Contractors who spray crops on steep or wet ground, and who carry material to sites without a road, need an electric multirotor cargo drone. It must lift either a slung load or a tank of liquid. The operator flies it daily in season, in rain, dust and spray mist, and pays for its own repairs, so parts that get broken must come off in the field with hand tools. Two people lift it out of a box truck; one of them spreads it and fills it from the ground.

The slung load hangs from an ordinary shackle. Batteries must charge on the operator's 14-cell, 51.8 V chargers. If one motor fails at full load, the machine must still come down under control.

We expect to sell 100 a year. The maker is a small metalworking shop that assembles by hand. It can spend about EUR 15,000 on moulds for the whole product, and has no extraction for carbon dust.

| Need | Target or limit |
|---|---|
| Slung payload | 100 kg |
| Tank | 90 litres |
| Mass with batteries, without payload | at most 70 kg |
| Hover with 100 kg | at least 5 min |
| Span over the turning propellers | at most 4.5 m |
| Packed for the road | 1.2 x 1.2 m of floor, 2.4 m high |
| Packing effort | one person, no tools, at most 100 N by hand |
| Packed parts stay put | at 0.8 g sideways |
| Heaviest battery to lift | 12 kg |
| Filling height | at most 0.8 m |
| Propeller or motor change in the field | 30 min |
| Price without batteries | EUR 28,000 |

# The design

**What the lift asks for**

1. *Load cases.* At the mass limit the machine flies at 70 + 100 = 170 kg, or 1668 N. With one motor dead, the other seven must still balance lift, tilt and yaw. Opposite rotors turn the same way, so four then give 295 N each, the one opposite 244 N and its two neighbours 122 N each.

2. *Eight rotors in one plane.* Each carries 1668 / 8 = 208 N in hover, and up to 295 N when one has failed. The 43 x 14 inch propeller gives 205 N at 2760 rpm and 8.8 N m, and 344 N at 3530 rpm and 15 N m.
   - Six rotors would need 278 N and 11.9 N m all the time, above the motor's rated 9.5 N m.
   - Four stacked pairs would be compact, but half the disc area costs up to 1.41 times the ideal power. That cuts the hover time in decision 4 from 5.8 to about 4.1 min.

3. *Ring size.* Rotor axes at radius 1500 stand 1148 mm apart, which leaves 58 mm between 1090 mm discs. The span is 2 x (1500 + 545) = 4090 mm. Fifty-inch blades with the same gap would need 4.74 m, over the limit.

4. *Energy in two packs.* Hover at 170 kg takes 8 x 2.6 kW at the shafts, or about 460 A at 51.8 V with 87% drive efficiency. Two 28 Ah packs, used to 80%, last 5.8 min. One pack of that energy would weigh 18 kg; two weigh 9.2 kg each and balance in a tray on each side. One is drawn set down beside the machine, and flies in the left tray.

**Getting a 4 m ring into a truck**

5. *Arms fold upward.* An arm reaches 1396 mm beyond its fold, but the fold is only 750 mm above the ground, and tank and trays lie beneath. So the arms rise by 85 degrees. Folded, the machine is about 2.14 m high and 1.0 m square.

6. *A fold that stays where it is left.* Four conical springs draw a 10 mm pin with 9 kN against two phenolic washers. At a friction of 0.3 and a mean radius of 10.0 mm that gives 2 x 0.3 x 9000 x 0.0100 = 54 N m. A level arm asks 37 N m, a folded one at 0.8 g 33 N m. Lifting an arm by its motor takes (54 + 37) / 1.33 = 68 N. The springs squeeze the root sleeve for good. 7075-T6 can crack under that in the wet, so the sleeve's bar is in the T7351 temper.

7. *A lock that carries the thrust.* Peak thrust makes 344 x 1.328 = 457 N m about the fold. The nut's skirt, 111 mm out, holds the sleeve down on the cradle's lip with 4.1 kN. The M56 x 1.5 thread only feeds the nut, by 9 mm in six turns. A spring leaf clicks over its ring only when the nut is home.

8. *Arm tubes of bought carbon, 50 x 2.* At the sleeve's mouth the bending stress is about 115 MPa. The same tube in aluminium would add 3.4 kg over eight arms. Tubes come cut and cross-drilled, so the shop makes no carbon dust.

**Hub**

9. *Two 3 mm plates, 64 mm apart.* They take each arm's moment as a couple: 457 / 0.067 = 6.8 kN. Two 5 mm dowels bear on the plate with 6800 / (2 x 5 x 3) = 227 MPa. Soft 5052 sheet has little margin at that; 7075-T6, which yields in bearing above 600 MPa, has plenty. Carbon plate would be lighter, but cannot be cut here.

10. *All bare live metal in one sealed box.* It holds a copper plus block, a minus busbar and a 125 A fuse for each arm. At 100 a year the box is printed in PA12, as a mould would eat the tooling money.

**Drive of each rotor**

11. *Direct drive.* There is no gear to wear.

| | Needed | Available |
|---|---|---|
| Hover torque at 170 kg | 8.9 N m | 9.5 N m rated |
| One motor dead, busiest rotors | 12.7 N m | 16 N m peak, for a short time |
| Phase current at 0.1 N m/A | 89 A; 127 A with one dead | 150 A continuous |

Thrust passes from the bell to the shaft's head, then by a circlip through two 6002 bearings into the base.

12. *Folding blades.* At 3600 rpm each pulls 4.3 kN: 20 MPa on average beside the pivot hole in its 26 x 12 root, and 43 MPa in the 8 mm shoulder screw in double shear. The hole's edge sees about three times its average, so the nylon needs an endurance spin test before release. Blades are bought in balanced pairs.
   - Rotors and folded blades turn too easily to stay put on the road: at 0.8 g a pair pushes sideways with 2 x 0.146 x 7.8 = 2.3 N. So each arm tube carries a hook-and-loop strap, 25 x 700, held by its sewn eye. It goes over both blades before the arm is lifted. Drawn to 10 N, its sides lean in by 20 degrees and hold 10 x sin 20 = 3.4 N.
   - In flight the strap is wound on the tube in four turns. Left open it could reach the propeller, so all eight are checked before take-off.

**Tank, sling and legs**

13. *Tank under the hub, fillers outside it.* The HDPE tank's body measures 490 x 618 x 304 mm. A spine 6 mm above its roof ends in two noses with the fillers, so air finds its way out. The filler lip is 657 mm above the ground. The floor falls 5 degrees to two sumps.

14. *The load hangs straight from the hub.* Bearers under the tank carry the cargo bar and an M10 eye, whose 25 mm ring takes an ordinary shackle. Four 3 mm ties run from their posts to lugs on the lower plate, with about 550 N each at peak thrust. The 25 x 2 tube frame then mainly carries landings.

**Making it at 100 a year**

The price and mould money settle these:
- Tank rotomoulded and canopy formed from ASA sheet, each with one simple tool.
- Caps moulded in PP with a plain bore, their thread cut on the lathe: no unscrewing core.
- Hub plates, cradles, mounts and brackets milled. Most brackets are flat 10 mm shapes, cut in one outline and then drilled on edge.
- Sleeves, nuts, bells and shafts turned; shafts and fold pins hardened and ground.
- Trays, belly plate and ties laser-cut from 5052; the trays are then bent.
- Frame bent from 6061-T4 tube, welded, then aged.
- Bought: stators and magnets, controllers, bearings, blades, tubes, packs, pumps, electronics, connectors and screws.

**Cables and hoses**

- Each arm has two 8 AWG wires and a throttle cable, plugged at both ends. They pass over the fold pin and through an acetal bush of 26 mm bore.
- Pack leads are 35 mm2. The plus and minus plugs are keyed differently, so a pack cannot be reversed.
- Two power modules feed the flight controller; one suffices. Spray electronics have their own fuses.
- 12 mm hose runs from each sump to a pump, 8 mm hose on to flowmeter and nozzles.

**Assembly and service**

1. Weld the frame, then add sensors, feet, hangers, posts, trays and ties.
2. Slide in the tank, bolt the bearers under it and set its padded screws; add cargo bar and spray gear.
3. Fill the power box on the lower plate.
4. Build each arm. Thread its harness before the cross bolts and fold pin, which its plugs cannot pass.
5. Set the arms on their dowels, plug them in from above, and fit posts and socket panels.
6. Lower the hub onto the frame, and close it with the upper plate.
7. Add deck, electronics, canopy, caps, propellers and packs.

A propeller comes off with four screws. For a motor, the finned cover and controller come out first, then four M4 screws.

**Check against the brief**

| Target | Verdict |
|---|---|
| 100 kg payload | hover torque suffices by calculation; sustained lift to be tested |
| 90 litres | about 90 by estimate; to be tested by filling |
| 70 kg | 60 kg estimated; to be weighed |
| 5 min hover | 5.8 min calculated; to be tested |
| 4.5 m span | met: 4.09 m |
| 1.2 x 1.2 x 2.4 m packed | met: 1.0 x 1.0 x 2.14 m |
| 100 N by hand, no tools | 68 N calculated; to be tested |
| 0.8 g | arms: 54 against 33 N m, friction to be tested; rotors and blades: 3.4 against 2.3 N by calculation with the straps closed, to be tested |
| 12 kg battery | met: 9.3 kg with handle |
| 0.8 m filling height | met: 0.66 m |
| One motor failed | thrust suffices; descent to be tested |
| 30 min change | to be tested |
| EUR 28,000 | not costed; served by few moulds, plain caps and bought drives; to be added up before release |
| EUR 15,000 for moulds | three tools (tank, canopy, caps), still to be quoted |
| 14-cell, 51.8 V chargers | packs match; a charging lead for their keyed plugs must be added |
| Two people lift it out | (60 - 18.5) / 2 = 21 kg each with the packs out, on the estimated mass; to be tried |
| Rain, dust, spray mist | not shown: power box sealed, canopy electronics IP65 or better, but the open motors need sealed bearings and a spray test |

Weak spots that stay open:
- With one motor dead, four of the others run a third over rated torque, so the pilot must land at once. How long they stand it must be measured against a full descent; if too short, the stators must grow.
- Changing a whole arm is workshop work, which misses the need for field repair: the upper plate traps the fold pin's key, and the next arm's pin screw stands in the pin's way. Before release the arm must be made to come off in the field with hand tools.
- The legs are welded into one frame round the tank, so a bent one is workshop work too; they must become bolt-on.
- A slung load hides the ground from the height radar; barometer and satellites then hold height. If flights show that too coarse for setting a load down, the radar must move outward.
- Two pumps of 5 l/min take 9 min to empty the tank. The machine lightens as it sprays, but whether one charge suffices is to be tested.
- There is no stop button: the pilot disarms by radio, and the pack plugs that isolate the machine lie inside the ring of turning propellers. Before release it needs a stop that works from a distance without the pilot's radio, and is safe from tripping in flight.

Three of these changes are not yet in the model: it has no distant stop, its legs are welded on, and its fold pins are still trapped, so an arm cannot come off in the field.

design.py (build123d, millimetres) builds the pieces and their assembly, and ends with product, the parts list, where each made piece names the folder of its shop programs. Its other words: bodies: what moves as one, the first standing still; joins: how the copies of a body hold; joints: a tree, each at 0 in the pose drawn; stops: copies that meet at the end of a range; cables: drawn only; order: each copy with the way it comes from, and how far; show: about six seconds of the product at work; beside: lies by the product; limbs: a latch, tab or flap that bends as part of its piece; carries: the load of its use; yearly: how many are made in a year; spec: the ratings, loads, sizes and flows of such a product; drives: what moves each axis; tools: tool points with their payload; balances: it walks, flies, swims or balances; tolerances: datums, sizes and fits that matter, by piece. Part 1 of 4:

FILE: design.py
"""Heavy-lift octocopter: eight folding arms, a 90 litre tank and a cargo eye for 100 kg."""

import functools
import math

from build123d import *


# ---------------------------------------------------------------- layout
# Heights of the hub's pieces count from the plane of the arm tubes.
ARMS, FIRST_ARM, ROTOR_R = 8, 22.5, 1500
EACH = range(ARMS)
ANGLE = [FIRST_ARM + 360 / ARMS * k for k in EACH]
BLADE_LINES = (147, 160, 9, 34, 9, 1, 175, 72)
FOLD_R, FOLD_RANGE = 172, 85  # upward through the canopy's slots, until the folded blades nearly meet
PITCH = {3: 0.5, 4: 0.7, 5: 0.8, 6: 1.0, 10: 1.5}
CLEAR = {3: 3.4, 4: 4.5, 5: 5.5, 6: 6.6}
LEAD_IN = 0.5


def sin(angle):
    return math.sin(math.radians(angle))


def cos(angle):
    return math.cos(math.radians(angle))


def polar(r, angle):
    return r * cos(angle), r * sin(angle)


def corners(x, y):
    return [(x, y), (-x, y), (-x, -y), (x, -y)]


def stepped(*stations, inside=False, chamfer=LEAD_IN):
    """A turned outline (radius, height) from height, diameter, height, ... height; outer corners get a lead-in."""
    heights, radii, way = stations[::2], [d / 2 for d in stations[1::2]], -1 if inside else 1
    points = []
    for k, r in enumerate(radii):
        low, high = heights[k], heights[k + 1]
        steps = [way * (r - radii[j]) if 0 <= j < len(radii) else math.inf for j in (k - 1, k + 1)]
        first, last = (step > 1.5 * chamfer and high - low > 3 * chamfer for step in steps)
        points += [(r - way * chamfer, low), (r, low + chamfer)] if first else [(r, low)]
        points += [(r, high - chamfer), (r - way * chamfer, high)] if last else [(r, high)]
    return points


# ---------------------------------------------------------------- hub (inside
PLATE_T, PLATE_GAP, PLATE_FLAT, PLATE_CORNER = 3, 64, 260, 266
PLATE_Z = PLATE_GAP / 2
PLATE_TOP = PLATE_Z + PLATE_T
POST_R, POST_D, POST_THREAD = 246, 10, 13
INNER_POST_R = 105  # these four keep the upper plate, which the arms press inward, from buckling
POST_SPOTS = [polar(POST_R, 90), polar(POST_R, 270), *(polar(INNER_POST_R, 45 + 90 * k) for k in range(4))]
RIM_SPOTS = [polar(POST_R, 90 * k) for k in range(4)]
BUFFER_SPOTS, BUFFER = [polar(POST_R, 45 + 90 * k) for k in range(4)], 16  # the canopy presses them by 1
PANEL_POST_W, PANEL_POST_T, PANEL_SCREW_Z, PANEL_THREAD = 20, 12, 9, 9
PANEL_W, PANEL_SOCKET_Y, PANEL_SOCKET_Z, PANEL_SOCKET_D = 116, 31, -12, 16
NUT_WINDOW = (62, 46)  # under each cross bolt
PLUG_WINDOW_R, PLUG_WINDOW = 98, (56, 38)  # two fingers reach each arm's plug from below
VENT_R, VENT_D = 200, 56
LOOM_X, FEED_Y, THROTTLE_R, LOOM_HOLE, LOOM_BORE = 200, 140, 128, 16, 12
LOOM_SPOTS = [(LOOM_X, 0), (-LOOM_X, 0)]
UPPER_GROMMETS = [*LOOM_SPOTS, (0, FEED_Y), (0, -FEED_Y), *(polar(THROTTLE_R, 45 + 90 * k) for k in range(4))]
HATCH_D = 140  # the power box opens through it

CLINCH = {4: (5.4, 7.9, 2), 5: (6.4, 8.7, 2), 6: (8.7, 11, 4)}  # hole, body and height of self-clinching nuts
WAVE_T = 0.5  # DIN 137 A spring washers, pressed flat

# Everything live and bare lies in the sealed power box. Its sides carry in turn an arm's socket, and a grommet or a lid screw.
BOX_SIDES, BOX_FLAT, BOX_WALL, BOX_PAD = 2 * ARMS, 65, 3, 6
BOX_FLOOR = BOX_WALL - PLATE_Z
BOX_SCREWS, BOX_BOSS_D, BOX_STOP_D = [polar(58.5, 45 + 90 * k) for k in range(4)], 10, 6
BOX_SEAL_BORE, BOX_LID_T, TAPPING_PILOT, TAPPING_DEPTH = 104, 3, 2.3, 7.5
GASKET_T, GASKET_SQUEEZE = 3, 1  # closed-cell EPDM sponge, squeezed by a third
BOX_LID_Z = PLATE_Z + GASKET_T - GASKET_SQUEEZE
SOCKET_W, SOCKET_H, SOCKET_L, SOCKET_FLANGE, SOCKET_SCREW_Z, PLUG_L, PLUG_KEY_L = 12, 24, 14, (20, 44, 3), 17.5, 22, 10
SOCKET_R = BOX_FLAT + BOX_PAD
BUS_D, BUS_HOLE, BUS_T, BUS_TOP = 92, 30, 3, -SOCKET_H / 2  # the minus bar
BUS_POST_R, BUS_POST_D, BUS_LUG_R, BUS_TAB_R, BUS_RETURN_R, LUG_T, LUG_BARREL, LUG_L = 24, 10, 25, 38, 25, 2, 12, 32
BUS_POSTS = [polar(BUS_POST_R, 45 + 90 * k) for k in range(4)]
BUS_LUGS = [(BUS_LUG_R, 0), (-BUS_LUG_R, 0)]
BUS_TERMINALS = [*(polar(BUS_TAB_R, a) for a in ANGLE), (0, BUS_RETURN_R), (0, -BUS_RETURN_R)]
INSULATOR_D, INSULATOR_H, INSULATOR_THREAD = 25, 30, 8
PLUS_D, PLUS_T, PLUS_BOSS_D, PLUS_H, PLUS_LUG_R, PLUS_FEED_R = 56, 6, 31, 13, 8.5, 9.5
PLUS_Z, PLUS_OUT = BOX_FLOOR + INSULATOR_H, stepped(0, PLUS_D, PLUS_T, PLUS_BOSS_D, PLUS_H)
FUSE_R, FUSE_PITCH, TAB_T, TERMINAL_T = 22, 30, 1, 5  # MIDI bolt-down fuses, M5 at 30
PLUS_M6 = [(0, 0), (PLUS_LUG_R, 0), (-PLUS_LUG_R, 0)]
PLUS_FUSES, PLUS_FEEDS = [polar(FUSE_R, a) for a in ANGLE], [(0, PLUS_FEED_R), (0, -PLUS_FEED_R)]
FEED_BLOCK, FEED_TAB, FEED_HOLE, FEED_BORE, PACK_LEAD_D = (26, 18, 12), 8, 10, 6, 11
PLUS_LEAD_Z, MINUS_LEAD_Z = PLUS_Z + PLUS_H + LUG_BARREL / 2, BUS_TOP + LUG_BARREL / 2
PLUS_KEY, MINUS_KEY = 11, 13  # the shrouds of the pack plugs differ, so that a pack cannot be reversed
# Four hollow dampers of 0.6 N/mm carry 0.18 kg at 18 Hz, and pass a fifth of the rotors' 46 Hz.
DECK_W, DECK_T, DAMPER_XY, DAMPER_H, DAMPER_THREAD = 130, 2, 58, 12, 5
DECK_Z = PLATE_TOP + DAMPER_H
MODULE_R, MODULE_SIDE, PORT_H = 98, 24, 4
# length, width, height, ports
THROTTLE_PORTS = [(30, 21), (19, 21), (-19, 21), (-30, 21), (-30, -21), (-19, -21), (19, -21), (30, -21)]
CONTROLLER = (72, 53, 18, [*THROTTLE_PORTS, (6, 21), (-6, -21), (-28, 0), (28, 0), (-6, 21), (6, -21)])
POWER_MODULE = (38, 40, 16, [(0, 12), (8, -10), (-10, -10)])
RADIO = (46, 70, 24, [(10, 27), (-10, 27), (-10, -27), (16, -18)])
SMA_D, SMA_PITCH, SMA_L = 6.35, 0.706, 6  # SMA jacks, 1/4-36 UNS
ANTENNA_SPOTS, ANTENNA_D, ANTENNA_L = [(-17, 18), (-17, -18)], 9, 35  # upright on the radio, under the plastic canopy
PUMP_DRIVER = (40, 60, 16, [(-8, 12), (-8, 0), (8, -14), (-8, -24)])
BUS_HUB = (50, 42, 16, [(4, 14), (16, -13), (-18, -13), (-18, 0), (4, -13), (16, 0)])
RADAR, STATUS_LAMP, CAMERA = (60, 44, 18), (30, 24, 10), (40, 30, 26)
ESC_X, ESC, ESC_SOCKET_X, ESC_LAMP_PORT = -13, (98, 44, 16), 4, (30, -17)  # places about the rotor axis

TUBE_D, TUBE_WALL, TUBE_START, TUBE_END = 50, 2, 195, 1415
BAND_START, BAND_L = 1215, 82
ARM_STRAP_START, ARM_STRAP_W, ARM_STRAP_D = 1170, 25, 62  # wound in four turns for flight; on the road it also goes over both folded blades
SLEEVE_D, SLEEVE_HEEL, SLEEVE_END, PASSAGE_D = 56, -14, 168, 30
FORK_GAP, FORK_W, FORK_END, FLAT_END, FORK_R = 32, 48, 12, 14.5, 6.5
WIRE_WAY_D, BUSH_NOSE, BUSH_FLANGE = 26, 8, 1.5  # the harness passes with its plugs on, which are 24.1 across corners
CROSS_X, CROSS_D, CROSS_FLAT_W, CROSS_SEAT = 41, 5.2, 13, 26.4  # the cross bolts are shear pins, done up only snug
# The pin's keyed head slides in one cheek, and four conical springs draw it with 9 kN against washers, fork and the other cheek.
# At a friction of 0.3 that is 54 N m; a level arm asks 37, a folded one 33 at 0.8 g. Wear of 0.1 on each washer costs an eighth of it.
PIN_D, PIN_PLAY, PIN_HEAD_D, PIN_HEAD, PIN_THREAD, FOLD_WASHER_D, FOLD_WASHER_T = 10, 0.04, 28, 10, 13, 27.6, 5.5
PIN_BORE, PIN_BORE_DEPTH, PIN_CUP_D, PIN_CUP, PIN_WASHER_T, PIN_SPRING_H = 6, 56, 18, 6, 3, 6.3
WASHER_SEAT, WASHER_SEAT_D = FORK_W / 2 + FOLD_WASHER_T, FOLD_WASHER_D + 0.2
DOWEL_D, DOWEL_L, DOWEL_HOLE, KEY_R = 5, 10, 5.05, 11
KEY_L = 20  # the pin's key stands upright in the cheek, and the upper plate shuts it in
KEYWAY_W, KEYWAY_R = DOWEL_D + 0.1, KEY_R - 1
CRADLE_GAP, CRADLE_W, CRADLE_HEEL, CRADLE_WEB, CRADLE_R, SADDLE_X, BOSS_L, CHEEK_Y = 57, 80, -19, 3, 8.5, 78, 15, 35
CRADLE_FACE, OUTER_SCREW_X = PLATE_CORNER - FOLD_R, 85
CRADLE_SCREWS = [(x, s * CHEEK_Y) for x in (11, OUTER_SCREW_X) for s in (-1, 1)]
CRADLE_DOWELS = [(-11, s * CHEEK_Y) for s in (-1, 1)]  # in each plate they locate the cradle, and take its 6.8 kN with 175 MPa
SADDLE_D, LIP_D, LIP_END, LIP_TOP = 56.1, 63.9, 115, -6
# Thrust goes from the sleeve into the nut's plain bore, and from its skirt into the cradle's lip: 4 kN at peak.
# The thread only feeds the nut, whose own half is hard anodised and greased. Shut, the nut leaves the snap ring's groove bare.
LOCK_PITCH, LOCK_TRAVEL, LOCK_PILOT, LOCK_THREAD, LOCK_L, LOCK_D, LOCK_BORE = 1.5, 9, 24, 39, 47, 63, 59
SKIRT_BORE, SKIRT_D, SKIRT_L, SKIRT_END = 64, 69.5, 8, 7
RING_BORE, RING_D, RING_W, RING_PLAY = 68, 74, 6, 0.06  # the ring keeps the skirt's mouth round, and is bonded so as not to close it
DRAG_RING, DRAG_X, DRAG_W = (55, 2), 2, 2.8  # a greased O-ring, squeezed 25%, drags with about 1.5 N m so that the nut does not rattle
# Only when the nut is home does its ring click into the window of a leaf under the arm; a finger pulls the tab down to free it.
CATCH_T, CATCH_W, CATCH_FOOT, CATCH_WINDOW, CATCH_SWING = 0.5, 44, (14, 84), (RING_W + 1, 26), 6
CATCH_WINDOW_X, CATCH_KNEE, CATCH_BEND, CATCH_ANGLE, CATCH_TAB = LIP_END - SKIRT_L + RING_W / 2, 118, 3, 30, 18
THREAD_X, RELIEF_W = LIP_END + LOCK_PILOT, 3
SNAP_X, SNAP_T, SNAP_GROOVE = LIP_END + LOCK_THREAD + LOCK_TRAVEL, 1.5, 52
SLOT_W = CRADLE_GAP
SLOT_END = FOLD_R + (PLATE_Z * cos(FOLD_RANGE) - SLEEVE_D / 2) / sin(FOLD_RANGE) - 0.05  # the fold's stop

SLEEVE_OUT = stepped(SLEEVE_HEEL, SLEEVE_D, THREAD_X - RELIEF_W, 53.8, THREAD_X, SLEEVE_D, SNAP_X, SNAP_GROOVE,
                     SNAP_X + SNAP_T + 0.1, 53.8, SLEEVE_END, chamfer=0.4)
SLEEVE_FLOOR, SLEEVE_BORE = TUBE_START - FOLD_R - BUSH_FLANGE, TUBE_D + 0.3  # a glue line of 0.1 to 0.2
SLEEVE_IN = [(PASSAGE_D / 2 + LEAD_IN, SLEEVE_HEEL), (PASSAGE_D / 2, SLEEVE_HEEL + LEAD_IN), (PASSAGE_D / 2, SLEEVE_FLOOR), (SLEEVE_BORE / 2, SLEEVE_FLOOR),
             (SLEEVE_BORE / 2, SLEEVE_END - LEAD_IN), (SLEEVE_BORE / 2 + LEAD_IN, SLEEVE_END)]
LOCK_OUT = stepped(-SKIRT_L, RING_BORE - RING_PLAY, RING_W - SKIRT_L, SKIRT_D, SKIRT_END, LOCK_D, LOCK_L, chamfer=0.3)
LOCK_IN = stepped(-SKIRT_L, SKIRT_BORE, 0, SADDLE_D, LOCK_PILOT, SLEEVE_D, LOCK_THREAD, LOCK_BORE, LOCK_L, inside=True, chamfer=0.6)
RING_OUT = stepped(-SKIRT_L, RING_D, RING_W - SKIRT_L)
RING_IN = stepped(-SKIRT_L, RING_BORE, RING_W - SKIRT_L, inside=True, chamfer=0.3)
BUSH_OUT = stepped(BUSH_NOSE, PASSAGE_D - 0.1, SLEEVE_FLOOR, TUBE_D - 1, SLEEVE_FLOOR + BUSH_FLANGE, chamfer=0.4)
BUSH_IN = stepped(BUSH_NOSE, WIRE_WAY_D, SLEEVE_FLOOR + BUSH_FLANGE, inside=True, chamfer=1)
PIN_L = WASHER_SEAT + CRADLE_W / 2 - 1.5  # short of the cheek, so that the springs can take up wear
PIN_OUT = stepped(-PIN_HEAD, PIN_HEAD_D - PIN_PLAY, 0, PIN_D - PIN_PLAY, PIN_L)
FOLD_WASHER_OUT = stepped(0, FOLD_WASHER_D, FOLD_WASHER_T, chamfer=0.3)
FOLD_WASHER_IN = stepped(0, PIN_D + 0.3, FOLD_WASHER_T, inside=True, chamfer=0.3)

# ---------------------------------------------------------------- motor mount, about the rotor axis
MOUNT_START, MOUNT_D, POD_D, POD_START, POD_NOSE, POD_END = -200, 54, 60, -80, 50, 56
MOUNT_FLOOR = TUBE_END - ROTOR_R
COLLARS, COLLAR_W, COLLAR_D, COLLAR_FLAT = (-178, -128), 10, 73, 27.3
CLAMP_Y, CLAMP_SEAT, CLAMP_THREAD, CLAMP_STEP, SLIT_W, SLIT_END, SLIT_SAW_D, SLIT_Y = 31, 7, 18, 27.2, 1.5, -128, 63, 22
MOUNT_CROSS_X = -98
POD_TOP, POD_TOP_START, POD_BOTTOM = 19, -64, -15
BAY_X, BAY_L, BAY_W, BAY_TOP, BAY_R = -15, 106, 47, 14, 6.5
PHASE_X, PILOT_D = -47, 26
# The motor's plug floats in a grommet, and the speed controller meets it as the cover goes on
PHASE_D, PHASE_HOLE, PHASE_DEPTH = 18, 22, 7
GROMMET_SEAT_D, GROMMET_SEAT = 28, BAY_TOP + PLATE_T  # leaves the wall that the grommet takes
MOTOR_SCREWS = [polar(23, 45 + 90 * k) for k in range(4)]  # M4 on a 46 circle
COVER_SCREWS = [(BAY_X + x, y) for x, y in corners(58.5, 19)]
COVER_L, COVER_W, COVER_R, COVER_T, COVER_THREAD, FINS, FIN_PITCH, FIN_T, FIN_H = 127, 50, 6, 2.5, 8.5, 6, 8, 2, 7
DRAIN_X, DRAIN_D = -50.5, 4  # lets rain out of the bay
LAMP_D, LAMP_BOARD_D, BOARD_T, LAMP_FLOOR, LAMP_WIRE_D, LENS_D, LENS_H = 27, 26, 1.6, 48, 12, 30, 12

MOUNT_OUT = [*stepped(MOUNT_START, MOUNT_D, COLLARS[0] - COLLAR_W / 2, COLLAR_D, COLLARS[0] + COLLAR_W / 2, MOUNT_D,
                      COLLARS[1] - COLLAR_W / 2, COLLAR_D, COLLARS[1] + COLLAR_W / 2, MOUNT_D, POD_START)[:-2],
             (MOUNT_D / 2, POD_START - 8), (POD_D / 2, POD_START - 2), (POD_D / 2, POD_NOSE), (POD_D / 2 - 6, POD_END)]
MOUNT_BORE, WIRE_WAY_END, LAMP_WIRE_END = TUBE_D + 0.15, BAY_X - BAY_L / 2 + 8, BAY_X + BAY_L / 2 - 1
MOUNT_SEAT = [(MOUNT_BORE / 2 + LEAD_IN, MOUNT_START), (MOUNT_BORE / 2, MOUNT_START + LEAD_IN), (MOUNT_BORE / 2, MOUNT_FLOOR)]
LENS_SKIRT = POD_END - LAMP_FLOOR - BOARD_T
LENS_OUT = [(LAMP_D / 2 - 0.55, -LENS_SKIRT), (LAMP_D / 2 - 0.05, 0.5 - LENS_SKIRT), (LAMP_D / 2 - 0.05, 0),
            (LENS_D / 2, 0), (LENS_D / 2, LENS_H - 4), (LENS_D / 2 - 4, LENS_H)]
LENS_BORE, LENS_ROOM = 22, LENS_H - 3

MOTOR_D, STATOR_D, STATOR_BORE, STATOR_Z, STACK, SLOTS, POLES = 122, 111, 76, 15, 15, 36, 42
BEARING_BORE, BEARING_D, BEARING_W, BEARING_Z, SPACER_L = 15, 32, 9, 7, 7  # 6002
BELL_Z = BEARING_Z + 2 * BEARING_W + SPACER_L
BASE_FLANGE, BASE_FLOOR, BASE_TOP, BOSS_D, DRUM_BORE, SPOKE_W, POCKET_R = 6, 8, BELL_Z + 2, 39, 72, 4, 5.5
BASE_VENT_R, BASE_VENT_W, BASE_VENT_ARC, BASE_VENTS = 49, 13, 22, 8
PLUG_THREAD_D, PLUG_THREAD_L, SPANNER_R, SPANNER_D, SPANNER_DEPTH = 34, 4.5, 8, 3, 2.5
BASE_OUT = stepped(0, 58, BASE_FLANGE, MOTOR_D - 2, BASE_FLOOR, 78, STATOR_Z, STATOR_BORE - 0.04, STATOR_Z + STACK, BOSS_D, BASE_TOP, chamfer=0.4)
BASE_IN = stepped(0, PLUG_THREAD_D, PLUG_THREAD_L, PLUG_THREAD_D + 0.4, BEARING_Z - 0.5, BEARING_D, BELL_Z, 28, BASE_TOP, inside=True, chamfer=0.3)
SPACER_OUT = stepped(0, BEARING_D - 0.1, SPACER_L, chamfer=0.3)
SPACER_IN = stepped(0, 28, SPACER_L, inside=True, chamfer=0.3)
INNER_SPACER_OUT = stepped(0, 19, SPACER_L, chamfer=0.3)
INNER_SPACER_IN = stepped(0, BEARING_BORE + 0.2, SPACER_L, inside=True, chamfer=0.3)
BEARING_COVER_OUT = stepped(-3, PILOT_D - 0.04, 0.2, PLUG_THREAD_D, PLUG_THREAD_L, BEARING_D - 0.4, BEARING_Z, chamfer=0.3)
BEARING_COVER_BORE, BEARING_COVER_FLOOR = 28, 1.5
BELL_WEB, BELL_SHOULDER, BELL_CHANNEL, BELL_RIB, BELL_TOP, BELL_HUB_D, YOKE_BORE = 3, 6, 7.5, 11, 13, 44, 118
BELL_RIBS, BELL_RIB_W, BELL_WINDOW = 6, 8, (24, 53)
BELL_OUT = stepped(0, 20, BELL_WEB, YOKE_BORE - 0.04, BELL_SHOULDER, MOTOR_D, BELL_CHANNEL, MOTOR_D - 2, BELL_RIB, BELL_HUB_D, BELL_TOP, chamfer=0.3)
BELL_IN = stepped(0, BEARING_BORE, BELL_TOP, inside=True, chamfer=0.3)
LID_T, LID_SCREWS = 1, [(0, 45), (0, -45)]
PROP_Z = BELL_Z + BELL_TOP
SHAFT_HEAD_D, SHAFT_HEAD, SHAFT_BORE, SHAFT_PRESS, SHAFT_END = 22, 3, 8, 0.04, 2.5
CLIP_T, CLIP_GROOVE = 1, 14.3  # DIN 471 for a 15 shaft
SHAFT_OUT = stepped(SHAFT_END - PROP_Z, BEARING_BORE, BEARING_Z - PROP_Z - CLIP_T - 0.1, CLIP_GROOVE, BEARING_Z - PROP_Z,
                    BEARING_BORE, -BELL_TOP, BEARING_BORE + SHAFT_PRESS, 0, SHAFT_HEAD_D - 0.1, SHAFT_HEAD)

# ---------------------------------------------------------------- propeller, 43 x 14 inch
# It lifts 205 N at 2760 rpm and 8.8 N m, which is hover with 100 kg, and 344 N at 3530 rpm and 15 N m.
# The blades are solid carbon-filled nylon. At 3600 rpm each pulls 4.3 kN, 14 MPa in its neck; moist (G 2.5 GPa) it is free of flutter to 4500 rpm.
BLADE_PIVOT, BLADE_SWING, BLADE_BOLT_D, ROOT_W, ROOT_T, ROOT_L = 40, 91, 8, 26, 12, 17
CLAMP_W, CLAMP_BASE, CLAMP_T, BLADE_WASHER_D, BLADE_WASHER_T, CLAMP_BORE = 28, 12.5, 4, 24, 0.5, 20
CLAMP_BLOCK = BLADE_PIVOT - ROOT_W / 2 - 0.3  # the blade's neck stops on this face
WAVE_GAP, BLADE_SPRING = 0.9, (16, 8.4, 0.3)  # 0.7 to 1.1 with the pieces' scatter, so the spring washer presses the blade with 36 to 20 N
CLAMP_TOP = CLAMP_BASE + ROOT_T + 2 * BLADE_WASHER_T + WAVE_GAP
SHOULDER_L, SHOULDER_THREAD = 20, 11  # ISO 7379, 8 x 20
PROP_SCREWS, SHOULDER_SEAT = corners(16, 7), SHOULDER_L - (CLAMP_TOP + CLAMP_T - CLAMP_BASE)
SEAT_POSITION, THREAD_POSITION = 0.03, 0.04  # so that the shoulders of both bolts enter clamp plate and hub
# radius, to the leading edge, to the trailing edge, thickness, angle of the chord, camber, thickness of the edges
BLADE_ROWS = [(BLADE_PIVOT + ROOT_L, ROOT_W / 2, ROOT_W / 2, ROOT_T, 0, 0, ROOT_T), (66, 13.5, 14.5, 11.5, 3, 0, 9), (80, 15.5, 19, 10.5, 10, 1.5, 4.5),
              (100, 21, 28, 9, 17, 4, 1.6), (124, 27, 38, 8, 20, 6.5, 0.8), (150, 31, 44, 7, 20, 7, 0.8), (180, 33, 46, 6.5, 18, 6.5, 0.8),
              (212, 31, 43, 6, 16, 5.5, 0.8), (250, 27, 37, 5.5, 13.5, 4.5, 0.8), (295, 22.5, 30.5, 5, 11.5, 3, 0.8), (345, 20, 25.5, 4.5, 10, 2, 0.8),
              (395, 18, 21.5, 4, 8.5, 1.5, 0.8), (440, 16.5, 18, 3.4, 7.5, 1.5, 0.8), (480, 15, 15, 2.8, 7, 1, 0.8), (510, 13.5, 12.5, 2.3, 6.5, 1, 0.8),
              (530, 11.5, 10, 2, 6.5, 0.5, 0.8), (540, 9, 7.5, 1.8, 6.5, 0.5, 0.8), (545, 5.5, 4.5, 1.6, 6.5, 0, 0.8)]

# ---------------------------------------------------------------- canopy
CANOPY_FLAT, CANOPY_TOP, CANOPY_RIM, CANOPY_WALL, CANOPY_DRAFT, CANOPY_EDGE_R = 264, 52, -25, 2, 3, 6
CROWN_Z, CROWN_R, TAIL_Z, TAIL_SPAN = 105, 22, 88, (104, 260)
CANOPY_SLOT_W, CANOPY_SLOT_END, RECESS_W, RECESS_R, RECESS_DRAFT = 65, 142, 72, 5, 11
PORT_CUT_X, PORT_CUT_W = 261.5, 180
MAST_Y, MAST_PAD_D, MAST_PAD_Z, MAST_D, MAST_BORE, MAST_L = -210, 48, 78, 8, 6, 160
MAST_FOOT_W, MAST_FOOT_T, MAST_BOSS_D, MAST_BOSS_H, MAST_SCREW_R = 30, 5, 14, 22, 14
MAST_PLATE_D, MAST_PLATE_T = 37, 2
MAST_SCREWS = [polar(MAST_SCREW_R, 90 * k) for k in range(4)]
# each facet by three points, on the +x half; the other half is its mirror image
CROWN_FACETS = [[(120, 0, CROWN_Z), (120, 100, CROWN_Z), (168, 0, CANOPY_TOP)],
                [(0, -112, CROWN_Z), (100, -112, CROWN_Z), (0, -250, CANOPY_TOP)],
                [(120, -72, CROWN_Z), (62, -112, CROWN_Z), (168, -185, CANOPY_TOP)],
                [(0, 100, CROWN_Z), (100, 100, CROWN_Z), (0, 127, TAIL_Z)]]
TAIL_FACETS = [[(0, 127, TAIL_Z), (100, 127, TAIL_Z), (0, 248, CANOPY_TOP)],
               [(162, 110, CANOPY_TOP), (138, 215, CANOPY_TOP), (122, 110, TAIL_Z + 5)]]

# ---------------------------------------------------------------- landing frame
# Each side leans in; its points are (y, distance down the leaning plane from the top bar).
FRAME_D, FRAME_WALL, FRAME_BEND, LEAN = 25, 2, 60, 11.5
HOOP_X, HOOP_Y, HOOP_Z, LEG_Y, KNEE, SOLE, SOLE_Y, ARCH, ARCH_Y = 256, 230, -86, 430, 355, 665, 295, 525, 95
CROSSBAR_D, CROSSBAR_WALL, CROSSBAR_DOWN = 20, 1.5, 398
ARM_Z = SOLE * cos(LEAN) + FRAME_D / 2 - HOOP_Z
SIDE = Pos(HOOP_X, 0, 0) * Rot(0, -LEAN, 0)
HALF_SIDE = [(HOOP_Y, 0), (LEG_Y, KNEE), (LEG_Y, SOLE), (SOLE_Y, SOLE), (ARCH_Y, ARCH)]
FRAME_POINTS = [Vector(0, HOOP_Y, 0), *((SIDE * Pos(0, y, -down)).position for y, down in HALF_SIDE),
                *((SIDE * Pos(0, -y, -down)).position for y, down in HALF_SIDE[::-1]), Vector(0, -HOOP_Y, 0)]
CROSSBAR_X, CROSSBAR_Z = HOOP_X + CROSSBAR_DOWN * sin(LEAN), HOOP_Z - CROSSBAR_DOWN * cos(LEAN)
BRACKET_T, BRACKET_R, SPLIT, GRIP_SCREW, GRIP_W, GRIP_THREAD = 10, 5, 0.5, 19, 54, 16
FOOT_X, FOOT_SCREWS_Y, FOOT_SEAT = 135, (130, 157, 184), 25
HANGER_H, HANGER_END, HANGER_NOSE, TANK_SCREW_Y = 30, 335, 16, 272
TRAY_POST_Y, TRAY_POST_TOP, SADDLE_CAP_H = 60, 280, 20
BEARER_W, BEARER_WALL, BEARER_L, BEARER_SCREWS_X = 25, 2, 720, (318, 348)
BEARER_Y = TRAY_POST_Y + BRACKET_T / 2 + BEARER_W / 2
# Four ties hang the tray posts, and with them tank, cargo and packs, straight from the hub: 550 N each at peak thrust
TIE_W, TIE_T, TIE_OUT, TIE_UP, TIE_BOLTS, TIE_PLAY = 14, 3, -7, 41, (108, 126), 3  # its slot takes up the welded frame's error
TIE_X, TIE_Z = HOOP_X + TIE_OUT * cos(LEAN) - TIE_UP * sin(LEAN), HOOP_Z + TIE_OUT * sin(LEAN) + TIE_UP * cos(LEAN)
TIE_Y = TRAY_POST_Y - BRACKET_T / 2 - TIE_T / 2
LUG_W, LUG_H, LUG_SCREW_X, LUG_Y = 30, 20, 9, TIE_Y - TIE_T / 2 - BRACKET_T / 2
LUG_SCREWS = [spot for s in (1, -1) for spot in corners(TIE_X + s * LUG_SCREW_X, LUG_Y)]
CARGO_W, CARGO_H, CARGO_SCREW_X, CARGO_THREAD = 30, 20, 8, 17
BELLY_T, EYE_HOLE, BEARER_NUT_D, BEARER_NUT_FLANGE = 2, 50, 6, 0.5
CARGO_L = 2 * BEARER_Y - BEARER_W
BELLY_L, BELLY_SCREWS_X, OUTLET_X, PUMP_X, FLOWMETER_X, NOZZLE_X = 440, (45, 210), 195, 88, 175, 265
PUMP_SCREWS, OUTLET_WINDOW = corners(38, 35), (100, 104)
# Radar, lamp and camera hang under the front crossbar, 0.4 m from the sling
SENSOR_X, SENSOR_PLATE, SENSOR_NOSE, SENSOR_THREAD = -95, (108, 94), 13, 5
SENSOR_SPOTS, SENSOR_SCREW_X = [(0, 58), (34, 19), (-30, 19)], 10
SENSOR_SCREWS = [(x + s * SENSOR_SCREW_X, y) for x, y in SENSOR_SPOTS for s in (1, -1)]
TRAY_T, TRAY_BEND, TRAY_W, TRAY_L, TRAY_OUT, TRAY_DOWN = 2.5, 2.5, 117, 340, 37, 360
TRAY_INNER_H, TRAY_OUTER_H, TRAY_LIP_H, TRAY_LIP_W, TRAY_LIP_Y, LATTICE_BAR = 105, 110, 30, 90, 176, 11  # the pack clears the outer wall 14 below the arms
TRAY_SCREWS_H, PAD_T, PAD_W, PAD_H, PAD_HOLE = (24, 66), 6, 30, 74, 11  # a driver reaches them through the lattice
PACK_W, PACK_H, PACK_LEAD_Y, STRAP_W, STRAP_Z, STRAP_T, HOLD_DOWN_W = 105, 270, 62, 22, 81, 1.5, 25
HANDLE_W, HANDLE_H, HANDLE_T = 20, 26, 6
HANDLE_SCREWS, HANDLE_FOOT, HANDLE_THREAD = [(0, 104), (0, -104)], 3, 8
SPARE_PACK = Pos(540, -1170, 0) * Rot(0, 0, 197)  # set down for carrying; it flies in the left tray

# ---------------------------------------------------------------- tank
TANK_W, TANK_L, TANK_WALL, TANK_CORNER_R, TANK_EDGE_R, TANK_DRAFT = 490, 618, 3, 55, 25, 1.5
# It lies on the bearers, and its two sumps key it between them and on each side of the cargo bar.
# Four padded screws hold it down, and take up 6 each way of its own and the frame's error
TANK_GAP, TANK_PAD_D, TANK_PAD_T, TANK_SCREW_L = 12, 25, 6, 35
TANK_TOP, TANK_H = HOOP_Z - SPLIT - HANGER_H - TANK_GAP, 304  # depth
TANK_BOTTOM = TANK_TOP - TANK_H
BEARER_Z = TANK_BOTTOM - BEARER_W / 2
BELLY_Z = TANK_BOTTOM - BEARER_W - BEARER_NUT_FLANGE - BELLY_T
CAP_Y, NECK_D, NECK_TOP, NECK_BORE, NECK_THREAD, NECK_PITCH, MOUTH_D = 405, 170, 35, 150, 22, 3, 156
# The noses are the ends of a spine that stands above the roof, so that all air finds a filler.
NOSE_R, NOSE_TOP, NOSE_CHIN, NOSE_SLOPE, NOSE_EDGE_R, NOSE_BLEND = 96, 6, -44, 26, 9, 3
FLOOR_FLAT, FLOOR_FALL, FLOOR_R = 100, 5, 100  # the floor falls toward the sumps
SUMP_X, SUMP_L, SUMP_W, SUMP_H, SUMP_CORNER_R, SUMP_EDGE_R, SUMP_DRAFT = 17, 212, 124, 18, 16, 6, 3
FLUTE_R, FLUTE_DEPTH, FLUTE_L, FLUTE_PITCH, FLUTE_START, FLUTE_DOWN, FLUTE_BLEND = 45, 6, 260, 150, 140, 55, 12
# Bosses that are spin-welded in from outside, flush with the sump's floor: thread, hole, flange
OUTLET_BOSS, LEVEL_BOSS, LEVEL_AT, TANK_BOSS_H = (32, 38, 46), (12, 18, 24), (-168, 32), 8
SUMP_Z = TANK_BOTTOM - SUMP_H
CAP_WALL, CAP_SKIRT, CAP_SEAT_R, CAP_CONE_Z, KNOB_D, CAP_H, CAP_RIBS, CAP_RIB_D = 3, 27.5, 75, 48, 78, 67, 16, 188
NECK_OUT = stepped(NOSE_TOP - TANK_WALL, MOUTH_D - 0.2, NOSE_TOP, NECK_D - 8, NECK_TOP - NECK_THREAD, NECK_D, NECK_TOP, chamfer=1)
NECK_IN = stepped(NOSE_TOP - TANK_WALL, NECK_BORE, NECK_TOP, inside=True)
VENT_HOLE = 6
CAP_Z = TANK_TOP + NECK_TOP - (CAP_SKIRT - GASKET_T + GASKET_SQUEEZE)


# ================================================================ shared features
def half_section(outside, inside=None, plane=Plane.XZ):
    """The face that a turned piece is revolved from."""
    inside = inside or [(0, outside[0][1]), (0, outside[-1][1])]
    with BuildSketch(plane) as section:
        Polygon(*outside, *inside[::-1], align=None)
    return section.sketch


ALONG_X = Plane((0, 0, 0), x_dir=(0, 1, 0), z_dir=(0, 0, -1))  # radius along y, height along x


def facing(point, normal):
    return Plane(point, z_dir=normal).location


def tapped_hole(d, depth):
    """A blind thread at the current locations; its core is drilled three pitches deeper."""
    Hole(d / 2, depth)
    Hole((d - PITCH[d]) / 2, depth + 3 * PITCH[d])


def led_in_hole(d, depth):
    CounterSinkHole(d / 2, d / 2 + LEAD_IN, depth, 90)


def disc(d, bore, t):
    with BuildPart() as part:
        with BuildSketch():
            Circle(d / 2)
            Circle(bore / 2, mode=Mode.SUBTRACT)
        extrude(amount=t)
    return part.part


def sectors(inner, outer, count, rib, first):
    """The openings between radial ribs."""
    with BuildSketch() as openings:
        Circle(outer)
        Circle(inner, mode=Mode.SUBTRACT)
        with PolarLocations(0, count, first):
            Rectangle(outer + 1, rib, align=(Align.MIN, Align.CENTER), mode=Mode.SUBTRACT)
        fillet(openings.vertices(), POCKET_R)
    return openings.sketch


def arm_slots(end, width):
    """Round-ended slots from a radius outward, one along each arm."""
    with BuildSketch() as slots:
        with PolarLocations(end, ARMS, FIRST_ARM):
            SlotOverall(200, width, align=(Align.MIN, Align.CENTER))
    return slots.sketch


# ================================================================ hub
def hub_outline():
    with BuildSketch() as outline:
        RegularPolygon(PLATE_FLAT, ARMS, major_radius=False, rotation=FIRST_ARM)
        RegularPolygon(PLATE_CORNER, ARMS, major_radius=False, mode=Mode.INTERSECT)
        with PolarLocations(FOLD_R, ARMS, FIRST_ARM), Locations(*CRADLE_SCREWS):
            Circle(CLEAR[5] / 2, mode=Mode.SUBTRACT)
        with PolarLocations(FOLD_R, ARMS, FIRST_ARM), Locations(*CRADLE_DOWELS):
            Circle(DOWEL_HOLE / 2, mode=Mode.SUBTRACT)
        with Locations(*RIM_SPOTS, *POST_SPOTS[2:]):
            Circle(CLEAR[5] / 2, mode=Mode.SUBTRACT)
        with PolarLocations(VENT_R, 2, 90):
            Circle(VENT_D / 2, mode=Mode.SUBTRACT)
    return outline.sketch


def make_lower_plate():
    with BuildPart() as plate:
        extrude(hub_outline(), PLATE_T)
        with BuildSketch():
            with PolarLocations(FOLD_R + CROSS_X, ARMS, FIRST_ARM):
                RectangleRounded(*NUT_WINDOW, 10)
            with PolarLocations(PLUG_WINDOW_R, ARMS, FIRST_ARM):
                RectangleRounded(*PLUG_WINDOW, 16)
            with Locations(*(spot for y in FOOT_SCREWS_Y for spot in corners(FOOT_X, y)[2:])):  # the front feet take up the welded frame's error
                SlotCenterToCenter(2 * TIE_PLAY, CLEAR[5], rotation=90)
        extrude(amount=PLATE_T, mode=Mode.SUBTRACT)
        with Locations(*(spot for y in FOOT_SCREWS_Y for spot in corners(FOOT_X, y)[:2]), *LUG_SCREWS):
            Hole(CLEAR[5] / 2)
        with Locations(*BUS_POSTS):
            Hole(CLEAR[4] / 2)
        Hole(CLEAR[6] / 2)
        with Locations(*LOOM_SPOTS):
            Hole(LOOM_HOLE / 2)
    return plate.part


def make_upper_plate():
    with BuildPart() as plate:
        extrude(hub_outline(), PLATE_T)
        extrude(arm_slots(SLOT_END, SLOT_W), PLATE_T, mode=Mode.SUBTRACT)
        Hole(HATCH_D / 2)
        with Locations(*UPPER_GROMMETS):
            Hole(LOOM_HOLE / 2)
        with Locations(*corners(DAMPER_XY, DAMPER_XY)):
            Hole(3 / 2)  # M3
    return plate.part


POST_OUT = stepped(-PLATE_Z, POST_D, PLATE_Z)
BUS_POST_OUT = stepped(0, BUS_POST_D, BUS_TOP - BUS_T - BOX_FLOOR)


def make_hub_post():
    with BuildPart() as post:
        revolve(half_section(POST_OUT), Axis.Z)
        with Locations(*(facing((0, 0, s * PLATE_Z), (0, 0, s)) for s in (1, -1))):
            tapped_hole(5, POST_THREAD)
    return post.part


def make_panel_post():
    face = PLATE_FLAT - POST_R
    with BuildPart() as post:
        with Locations((face - PANEL_POST_W / 2, 0, 0)):
            Box(PANEL_POST_W, PANEL_POST_T, PLATE_GAP)
        with Locations(*(facing((0, 0, s * PLATE_Z), (0, 0, s)) for s in (1, -1))):
            tapped_hole(5, POST_THREAD)
        with Locations(*(facing((face, 0, s * PANEL_SCREW_Z), (1, 0, 0)) for s in (1, -1))):
            tapped_hole(5, PANEL_THREAD)
    return post.part


def make_socket_panel():
    with BuildPart() as panel:
        with BuildSketch():
            RectangleRounded(PANEL_W, 2 * PLATE_TOP, 5)
        extrude(amount=PLATE_T)
        with Locations((0, PANEL_SCREW_Z), (0, -PANEL_SCREW_Z)):
            Hole(CLEAR[5] / 2)
        with Locations((PANEL_SOCKET_Y, PANEL_SOCKET_Z), (-PANEL_SOCKET_Y, PANEL_SOCKET_Z)):
            Hole(PANEL_SOCKET_D / 2 + 0.15)
    return panel.part


def make_busbar():
    with BuildPart() as bar:
        Cylinder(BUS_D / 2, BUS_T, align=(Align.CENTER, Align.CENTER, Align.MIN))
        Hole(BUS_HOLE / 2)
        with Locations(*BUS_POSTS):
            Hole(CLEAR[4] / 2)
        with Locations(*BUS_LUGS):
            Hole(CLINCH[6][0] / 2)
        with Locations(*BUS_TERMINALS):
            Hole(CLINCH[5][0] / 2)
    return bar.part


def make_busbar_post():
    with BuildPart() as post:
        revolve(half_section(BUS_POST_OUT), Axis.Z)
        Hole(4 / 2)  # M4
    return post.part


def make_plus_block():
    with BuildPart() as block:
        revolve(half_section(PLUS_OUT), Axis.Z)
        with Locations(*PLUS_M6):
            Hole(6 / 2)  # M6
        with Locations(*PLUS_FUSES, *PLUS_FEEDS):
            Hole(5 / 2)  # M5
    return block.part


def box_outline(inset=0.0):
    with BuildSketch() as outline:
        RegularPolygon(BOX_FLAT - inset, BOX_SIDES, major_radius=False, rotation=180 / BOX_SIDES)
    return outline.sketch


def box_side(angle, z, r=BOX_FLAT):
    return facing((*polar(r, angle), z), (*polar(1, angle), 0))


def make_power_box():
    with BuildPart() as box:
        extrude(box_outline(), PLATE_Z, both=True)
        with PolarLocations(SOCKET_R, ARMS, FIRST_ARM):
            Box(BOX_PAD, *SOCKET_FLANGE[:2], align=(Align.MAX, Align.CENTER, Align.CENTER))
        extrude(Pos(0, 0, BOX_FLOOR) * box_outline(BOX_WALL), PLATE_GAP, mode=Mode.SUBTRACT)
        with Locations(*BOX_SCREWS):
            Cylinder(BOX_BOSS_D / 2, PLATE_GAP)
        with Locations((0, 0, BOX_LID_Z)), Locations(*BOX_SCREWS):
            Cylinder(BOX_STOP_D / 2, GASKET_T, align=(Align.CENTER, Align.CENTER, Align.MAX))  # the lid stops on these
            Hole(TAPPING_PILOT / 2, TAPPING_DEPTH)
        with PolarLocations(BOX_FLAT, ARMS, FIRST_ARM):
            Box(3 * BOX_PAD, SOCKET_W + 0.6, SOCKET_H + 0.6, mode=Mode.SUBTRACT)
        with Locations(*(box_side(a, s * SOCKET_SCREW_Z, SOCKET_R) for a in ANGLE for s in (1, -1))):
            Hole(TAPPING_PILOT / 2, TAPPING_DEPTH)
        with Locations(*(box_side(a, z) for a in (0, 180) for z in (PLUS_LEAD_Z, MINUS_LEAD_Z))):
            Hole(LOOM_HOLE / 2, 2 * BOX_WALL)
        with Locations(*(box_side(a, PLUS_LEAD_Z) for a in (90, 270))):
            Hole(FEED_HOLE / 2, 2 * BOX_WALL)
        with Locations(*BUS_POSTS):
            Hole(CLEAR[4] / 2)
        Hole(CLEAR[6] / 2)
    return box.part


def make_box_gasket():
    with BuildPart() as gasket:
        extrude(box_outline(), GASKET_T)
        Hole(BOX_SEAL_BORE / 2)
        with Locations(*BOX_SCREWS):
            Hole(BOX_STOP_D / 2)
    return gasket.part


def make_box_lid():
    with BuildPart() as lid:
        extrude(box_outline(), BOX_LID_T)
        with Locations(*BOX_SCREWS):
            Hole(CLEAR[3] / 2)
    return lid.part


def make_deck():
    with BuildPart() as deck:
        with BuildSketch():
            RectangleRounded(DECK_W, DECK_W, 7)
        extrude(amount=DECK_T)
        with Locations(*corners(DAMPER_XY, DAMPER_XY)):
            Hole(CLEAR[3] / 2)
    return deck.part


def recess(inset):
    """The drafted wall round one arm's slot."""
    rise, deep = CROWN_Z + 1 - CANOPY_TOP, 40
    spread = (RECESS_W - CANOPY_SLOT_W) / 2 + rise * math.tan(math.radians(RECESS_DRAFT)) + inset / cos(RECESS_DRAFT)
    with BuildPart() as part:
        with BuildSketch(Plane.XY.offset(CROWN_Z + 1).reverse()), Locations((CANOPY_SLOT_END - spread, 0)):
            SlotOverall(400, CANOPY_SLOT_W + 2 * spread, align=(Align.MIN, Align.CENTER))
        extrude(amount=rise + deep, taper=RECESS_DRAFT)
    return part.part


def faceted(facets, arms, back, front, inset):
    """A raised part of the canopy: a block cut to its facets and recessed for some of the arms, with soft creases."""
    foot = CANOPY_TOP - 25 - inset
    with BuildPart() as block:
        with Locations((0, back, CROWN_Z - inset)):
            Box(900, front - back, 200, align=(Align.CENTER, Align.MIN, Align.MAX))
        for facet in facets:
            for side in (1, -1) if facet[0][0] else (1,):
                a, b, c = (Vector(side * x, y, z) for x, y, z in facet)
                normal = (b - a).cross(c - a).normalized()
                normal *= math.copysign(1, normal.Z)
                split(bisect_by=Plane(a - normal * inset, z_dir=normal), keep=Keep.BOTTOM)
        split(bisect_by=Plane.XY.offset(foot))
        fillet([e for e in block.edges() if e.center().Z > CANOPY_TOP - 3 and back + 1 < e.center().Y < front - 1], CROWN_R - inset)
        with Locations(*(Rot(0, 0, FIRST_ARM + 360 / ARMS * k) for k in arms)):
            add(recess(inset), mode=Mode.SUBTRACT)
        walls = [f for f in block.faces() if abs(f.normal_at().Z - sin(RECESS_DRAFT)) < 0.001]
        rims = [e for f in walls for e in f.edges()]
        fillet([e for e in rims if rims.count(e) == 1 and e.center().Z > foot + 0.01], RECESS_R - inset)
        split(bisect_by=Plane.XY.offset(CANOPY_TOP - 1 - inset))
    return block.part


def canopy_body(inset=0.0, rim=CANOPY_RIM):
    """The canopy as a solid; inset by the wall, it is the forming tool."""
    slope = math.tan(math.radians(RECESS_DRAFT))
    with BuildPart() as body:
        with BuildSketch(Plane.XY.offset(rim)):
            flat = CANOPY_FLAT + (CANOPY_TOP - rim) * math.tan(math.radians(CANOPY_DRAFT)) - inset / cos(CANOPY_DRAFT)
            RegularPolygon(flat, ARMS, major_radius=False, rotation=FIRST_ARM)
        extrude(amount=CANOPY_TOP - inset - rim, taper=CANOPY_DRAFT)
        fillet([e for e in body.edges() if e.center().Z > rim + 1], CANOPY_EDGE_R - inset)
        add(faceted(CROWN_FACETS, range(ARMS), -450, 450, inset))
        side_recesses = [Rot(0, 0, a) * recess(inset + RECESS_R) for a in (FIRST_ARM, 180 - FIRST_ARM)]
        add(faceted(TAIL_FACETS, (1, 2), *TAIL_SPAN, inset).cut(*side_recesses))
        with BuildSketch(Plane.XY.offset(CANOPY_TOP - 1 - inset)), Locations((0, MAST_Y)):
            Circle(MAST_PAD_D / 2 + (MAST_PAD_Z - CANOPY_TOP + 1 + inset) * slope - inset / cos(RECESS_DRAFT))
        extrude(amount=MAST_PAD_Z - CANOPY_TOP + 1, taper=RECESS_DRAFT)
        fillet(body.faces().filter_by_position(Axis.Z, MAST_PAD_Z - inset - 0.01, MAST_PAD_Z - inset + 0.01).filter_by(Plane.XY).edges(), RECESS_R - inset)
    return body.part


def make_canopy():
    with BuildPart() as canopy:
        add(canopy_body())
        add(canopy_body(CANOPY_WALL, CANOPY_RIM - 5), mode=Mode.SUBTRACT)
        with BuildSketch():
            add(arm_slots(CANOPY_SLOT_END, CANOPY_SLOT_W))
            with PolarLocations(PORT_CUT_X, 2):
                Rectangle(30, PORT_CUT_W, align=(Align.MIN, Align.CENTER))
        extrude(amount=CROWN_Z, both=True, mode=Mode.SUBTRACT)
        with PolarLocations(POST_R, 2):
            Hole(CLEAR[5] / 2)
        with Locations((0, MAST_Y)), Locations(*MAST_SCREWS):
            Hole(CLEAR[3] / 2)
    return canopy.part


def make_mast_foot():
    with BuildPart() as foot:
        with BuildSketch():
            RectangleRounded(MAST_FOOT_W, MAST_FOOT_W, 3, rotation=45)
        extrude(amount=MAST_FOOT_T)
        Cylinder(MAST_BOSS_D / 2, MAST_BOSS_H, align=(Align.CENTER, Align.CENTER, Align.MIN))
        Hole((MAST_D + 0.1) / 2)
        with Locations(*MAST_SCREWS):
            Hole(3 / 2)  # M3
    return foot.part


def make_mast_plate():  # backs the canopy under the mast
    with BuildPart() as plate:
        Cylinder(MAST_PLATE_D / 2, MAST_PLATE_T, align=(Align.CENTER, Align.CENTER, Align.MIN))
        with Locations(*MAST_SCREWS):
            Hole(CLEAR[3] / 2)
    return plate.part

# ================================================================ arm root
def cradle_plan():
    with BuildSketch() as plan:
        with Locations(((CRADLE_HEEL + CRADLE_FACE) / 2, 0)):
            RectangleRounded(CRADLE_FACE - CRADLE_HEEL, CRADLE_W, 3)
        with Locations((SADDLE_X, 0)):
            RectangleRounded(2 * SADDLE_X, CRADLE_GAP, CRADLE_R, align=(Align.MAX, Align.CENTER), mode=Mode.SUBTRACT)
        relief = CRADLE_FACE - BOSS_L + CRADLE_HEEL
        with Locations(*((relief / 2 - CRADLE_HEEL, s * (CRADLE_GAP / 2 + CRADLE_WEB + 10)) for s in (1, -1))):
            RectangleRounded(relief, 20, CRADLE_R, mode=Mode.SUBTRACT)
    return plan.sketch


def saddle_section():
    """What the sleeve drops through, seen along the arm."""
    with BuildSketch() as section:
        Circle(SADDLE_D / 2)
        Rectangle(SADDLE_D, PLATE_GAP, align=(Align.CENTER, Align.MIN))
    return section.sketch


def lip_section():
    with BuildSketch() as section:
        Circle(LIP_D / 2)
        Circle(SADDLE_D / 2, mode=Mode.SUBTRACT)
        with Locations((0, LIP_TOP)):
            Rectangle(CRADLE_W, PLATE_GAP, align=(Align.CENTER, Align.MIN), mode=Mode.SUBTRACT)
    return section.sketch


def make_cradle():
    with BuildPart() as cradle:
        extrude(cradle_plan(), PLATE_Z, both=True)
        extrude(Plane.YZ.offset(SADDLE_X - CRADLE_R) * saddle_section(), CRADLE_FACE, mode=Mode.SUBTRACT)
        extrude(Plane.YZ.offset(CRADLE_FACE) * lip_section(), LIP_END - CRADLE_FACE)
        with Locations(facing((0, CRADLE_W / 2, 0), (0, 1, 0))):
            Hole(WASHER_SEAT_D / 2, CRADLE_W / 2 + WASHER_SEAT)
            led_in_hole(PIN_HEAD_D, CRADLE_W / 2)
        with Locations(facing((0, -WASHER_SEAT, 0), (0, 1, 0))):
            led_in_hole(PIN_D, CRADLE_W / 4)
        with Locations((0, CHEEK_Y, PLATE_Z)):
            Hole(DOWEL_D / 2, PLATE_Z)  # for the pin's key
        with Locations(*(facing((x, y, s * PLATE_Z), (0, 0, s)) for x, y in CRADLE_SCREWS for s in (1, -1))):
            tapped_hole(5, POST_THREAD)
        with Locations(*(facing((x, y, s * PLATE_Z), (0, 0, s)) for x, y in CRADLE_DOWELS for s in (1, -1))):
            Hole(DOWEL_D / 2, DOWEL_L - PLATE_T)
    return cradle.part


def fork_cuts():
    """The gap for the wires between the ears, and the flats for the washers."""
    with BuildSketch() as cuts:
        with Locations((FORK_END, 0)):
            RectangleRounded(60, FORK_GAP, FORK_R, align=(Align.MAX, Align.CENTER))
        with Locations(*((FLAT_END + FORK_R, s * (FORK_W + 20) / 2) for s in (1, -1))):
            RectangleRounded(60, 20, FORK_R, align=(Align.MAX, Align.CENTER))
    return cuts.sketch


def cross_bolt_seats(x):
    """Two flats and the hole between them."""
    with Locations(*((x, 0, s * (CROSS_SEAT + 5)) for s in (1, -1))):
        Box(CROSS_FLAT_W, SLEEVE_D, 10, mode=Mode.SUBTRACT)
    with Locations((x, 0, 0)):
        Hole(CROSS_D / 2)


def make_root_sleeve():  # thread M56 x 1.5
    with BuildPart() as sleeve:
        revolve(half_section(SLEEVE_OUT, SLEEVE_IN, ALONG_X), Axis.X)
        extrude(fork_cuts(), SLEEVE_D, both=True, mode=Mode.SUBTRACT)
        cross_bolt_seats(CROSS_X)
        with Locations(facing((0, FORK_W / 2, 0), (0, 1, 0))):
            led_in_hole(PIN_D, SLEEVE_D)
    return sleeve.part


def make_wire_bush():  # keeps the harness off the sleeve's edges; the tube traps its flange
    with BuildPart() as bush:
        revolve(half_section(BUSH_OUT, BUSH_IN, ALONG_X), Axis.X)
    return bush.part


def make_fold_pin():
    with BuildPart() as pin:
        revolve(half_section(PIN_OUT), Axis.Z)
        with Locations((0, 0, PIN_L)):
            tapped_hole(6, PIN_THREAD)
        with Locations(facing((0, 0, -PIN_HEAD), (0, 0, -1))):
            CounterBoreHole(PIN_BORE / 2, PIN_CUP_D / 2, PIN_CUP, PIN_BORE_DEPTH)
        with Locations((-KEYWAY_R, 0, 0)):
            Box(PIN_D, KEYWAY_W, PIN_HEAD, align=(Align.MAX, Align.CENTER, Align.MAX), mode=Mode.SUBTRACT)
    return pin.part


def make_fold_washer():
    with BuildPart() as washer:
        revolve(half_section(FOLD_WASHER_OUT, FOLD_WASHER_IN), Axis.Z)
    return washer.part


def make_lock_nut():  # knurled outside, M56 x 1.5 inside
    with BuildPart() as nut:
        revolve(half_section(LOCK_OUT, LOCK_IN, ALONG_X), Axis.X)
        with BuildSketch(Plane.YZ.offset(DRAG_X)):
            Circle(LOCK_BORE / 2)
        extrude(amount=DRAG_W, mode=Mode.SUBTRACT)
    return nut.part


def make_lock_ring():
    with BuildPart() as ring:
        revolve(half_section(RING_OUT, RING_IN, ALONG_X), Axis.X)
    return ring.part


def catch_blank(end):
    with BuildSketch() as blank:
        with Locations((OUTER_SCREW_X, 0)):
            Rectangle(*CATCH_FOOT)
            Rectangle(end - OUTER_SCREW_X, CATCH_W, align=(Align.MIN, Align.CENTER))
        fillet(blank.vertices().filter_by_position(Axis.X, 0, CATCH_WINDOW_X), 3)
        with Locations((CATCH_WINDOW_X, 0)):
            RectangleRounded(*CATCH_WINDOW, 1, mode=Mode.SUBTRACT)
        with Locations(*CRADLE_SCREWS[2:]):
            Circle(CLEAR[5] / 2, mode=Mode.SUBTRACT)
    return blank.sketch


def make_lock_catch():  # under the cradle's two outer screws
    with BuildPart() as catch:
        extrude(catch_blank(CATCH_KNEE), -CATCH_T)
        edge, knee = catch.faces().sort_by(Axis.X)[-1], Axis((CATCH_KNEE, 0, -CATCH_T - CATCH_BEND), (0, 1, 0))
        revolve(edge, knee, CATCH_ANGLE)
        extrude(edge.rotate(knee, CATCH_ANGLE), CATCH_TAB)
    return catch.part


# ================================================================ motor mount
def make_motor_mount():
    lower, upper = (Align.MIN, Align.CENTER, Align.MAX), (Align.MIN, Align.CENTER, Align.MIN)
    wire_way = [(WIRE_WAY_D / 2, MOUNT_FLOOR), (WIRE_WAY_D / 2, WIRE_WAY_END), (0, WIRE_WAY_END), (0, POD_END)]
    with BuildPart() as mount:
        revolve(half_section(MOUNT_OUT, MOUNT_SEAT + wire_way, ALONG_X), Axis.X)
        with Locations(facing((POD_END, 0, 0), (1, 0, 0))):
            Hole(LAMP_D / 2, POD_END - LAMP_FLOOR)
            Hole(LAMP_WIRE_D / 2, POD_END - LAMP_WIRE_END)
        with Locations((POD_TOP_START, 0, POD_TOP)):
            Box(200, COLLAR_D, 20, align=upper, mode=Mode.SUBTRACT)
        with Locations((POD_START, 0, POD_BOTTOM)):
            Box(200, COLLAR_D, 20, align=lower, mode=Mode.SUBTRACT)
        with BuildSketch(Plane.XY.offset(BAY_TOP)), Locations((BAY_X, 0)):
            RectangleRounded(BAY_L, BAY_W, BAY_R)
        extrude(amount=-POD_D, mode=Mode.SUBTRACT)
        with Locations((0, 0, POD_TOP)):
            Hole(PILOT_D / 2, POD_TOP)
            with Locations((PHASE_X, 0)):
                CounterBoreHole(PHASE_HOLE / 2, GROMMET_SEAT_D / 2, POD_TOP - GROMMET_SEAT, POD_TOP)
            with Locations(*MOTOR_SCREWS):
                Hole(CLEAR[4] / 2, POD_TOP)
        with Locations(*(facing((x, y, POD_BOTTOM), (0, 0, -1)) for x, y in COVER_SCREWS)):
            tapped_hole(3, COVER_THREAD)
        with Locations(*((x, 0, s * (COLLAR_FLAT + 10)) for x in COLLARS for s in (1, -1))):
            Box(COLLAR_W + 2, COLLAR_D, 20, mode=Mode.SUBTRACT)
        with Locations(*((x, CLAMP_STEP + 10, CLAMP_SEAT + 20) for x in COLLARS)):
            Box(COLLAR_W + 2, 20, 40, mode=Mode.SUBTRACT)
        with Locations(*((x, CLAMP_Y, CLAMP_SEAT) for x in COLLARS)):
            tapped_hole(4, CLAMP_THREAD)
            Hole(CLEAR[4] / 2, CLAMP_SEAT)
        with BuildSketch(), Locations((SLIT_END + SLIT_SAW_D / 2, SLIT_Y)):
            SlotOverall(200, SLIT_SAW_D, align=(Align.MAX, Align.MIN))
        extrude(amount=SLIT_W / 2, both=True, mode=Mode.SUBTRACT)
        cross_bolt_seats(MOUNT_CROSS_X)
    return mount.part


def make_finned_cover():
    with BuildPart() as cover:
        with BuildSketch():
            RectangleRounded(COVER_L, COVER_W, COVER_R)
        extrude(amount=-COVER_T)
        with BuildSketch(Plane.XY.offset(-COVER_T)), GridLocations(0, FIN_PITCH, 1, FINS):
            Rectangle(BAY_L, FIN_T)
        extrude(amount=-FIN_H)
        with Locations(*((x - BAY_X, y) for x, y in COVER_SCREWS)):
            Hole(CLEAR[3] / 2)
        with Locations((DRAIN_X, 0)):
            Hole(DRAIN_D / 2)
    return cover.part


def make_lamp_board():
    with BuildPart() as board:
        Cylinder(LAMP_BOARD_D / 2, BOARD_T, align=(Align.CENTER, Align.CENTER, Align.MIN))
    return board.part


LENS_IN = [(LENS_BORE / 2, -LENS_SKIRT), (LENS_BORE / 2, LENS_ROOM), (0, LENS_ROOM), (0, LENS_H)]
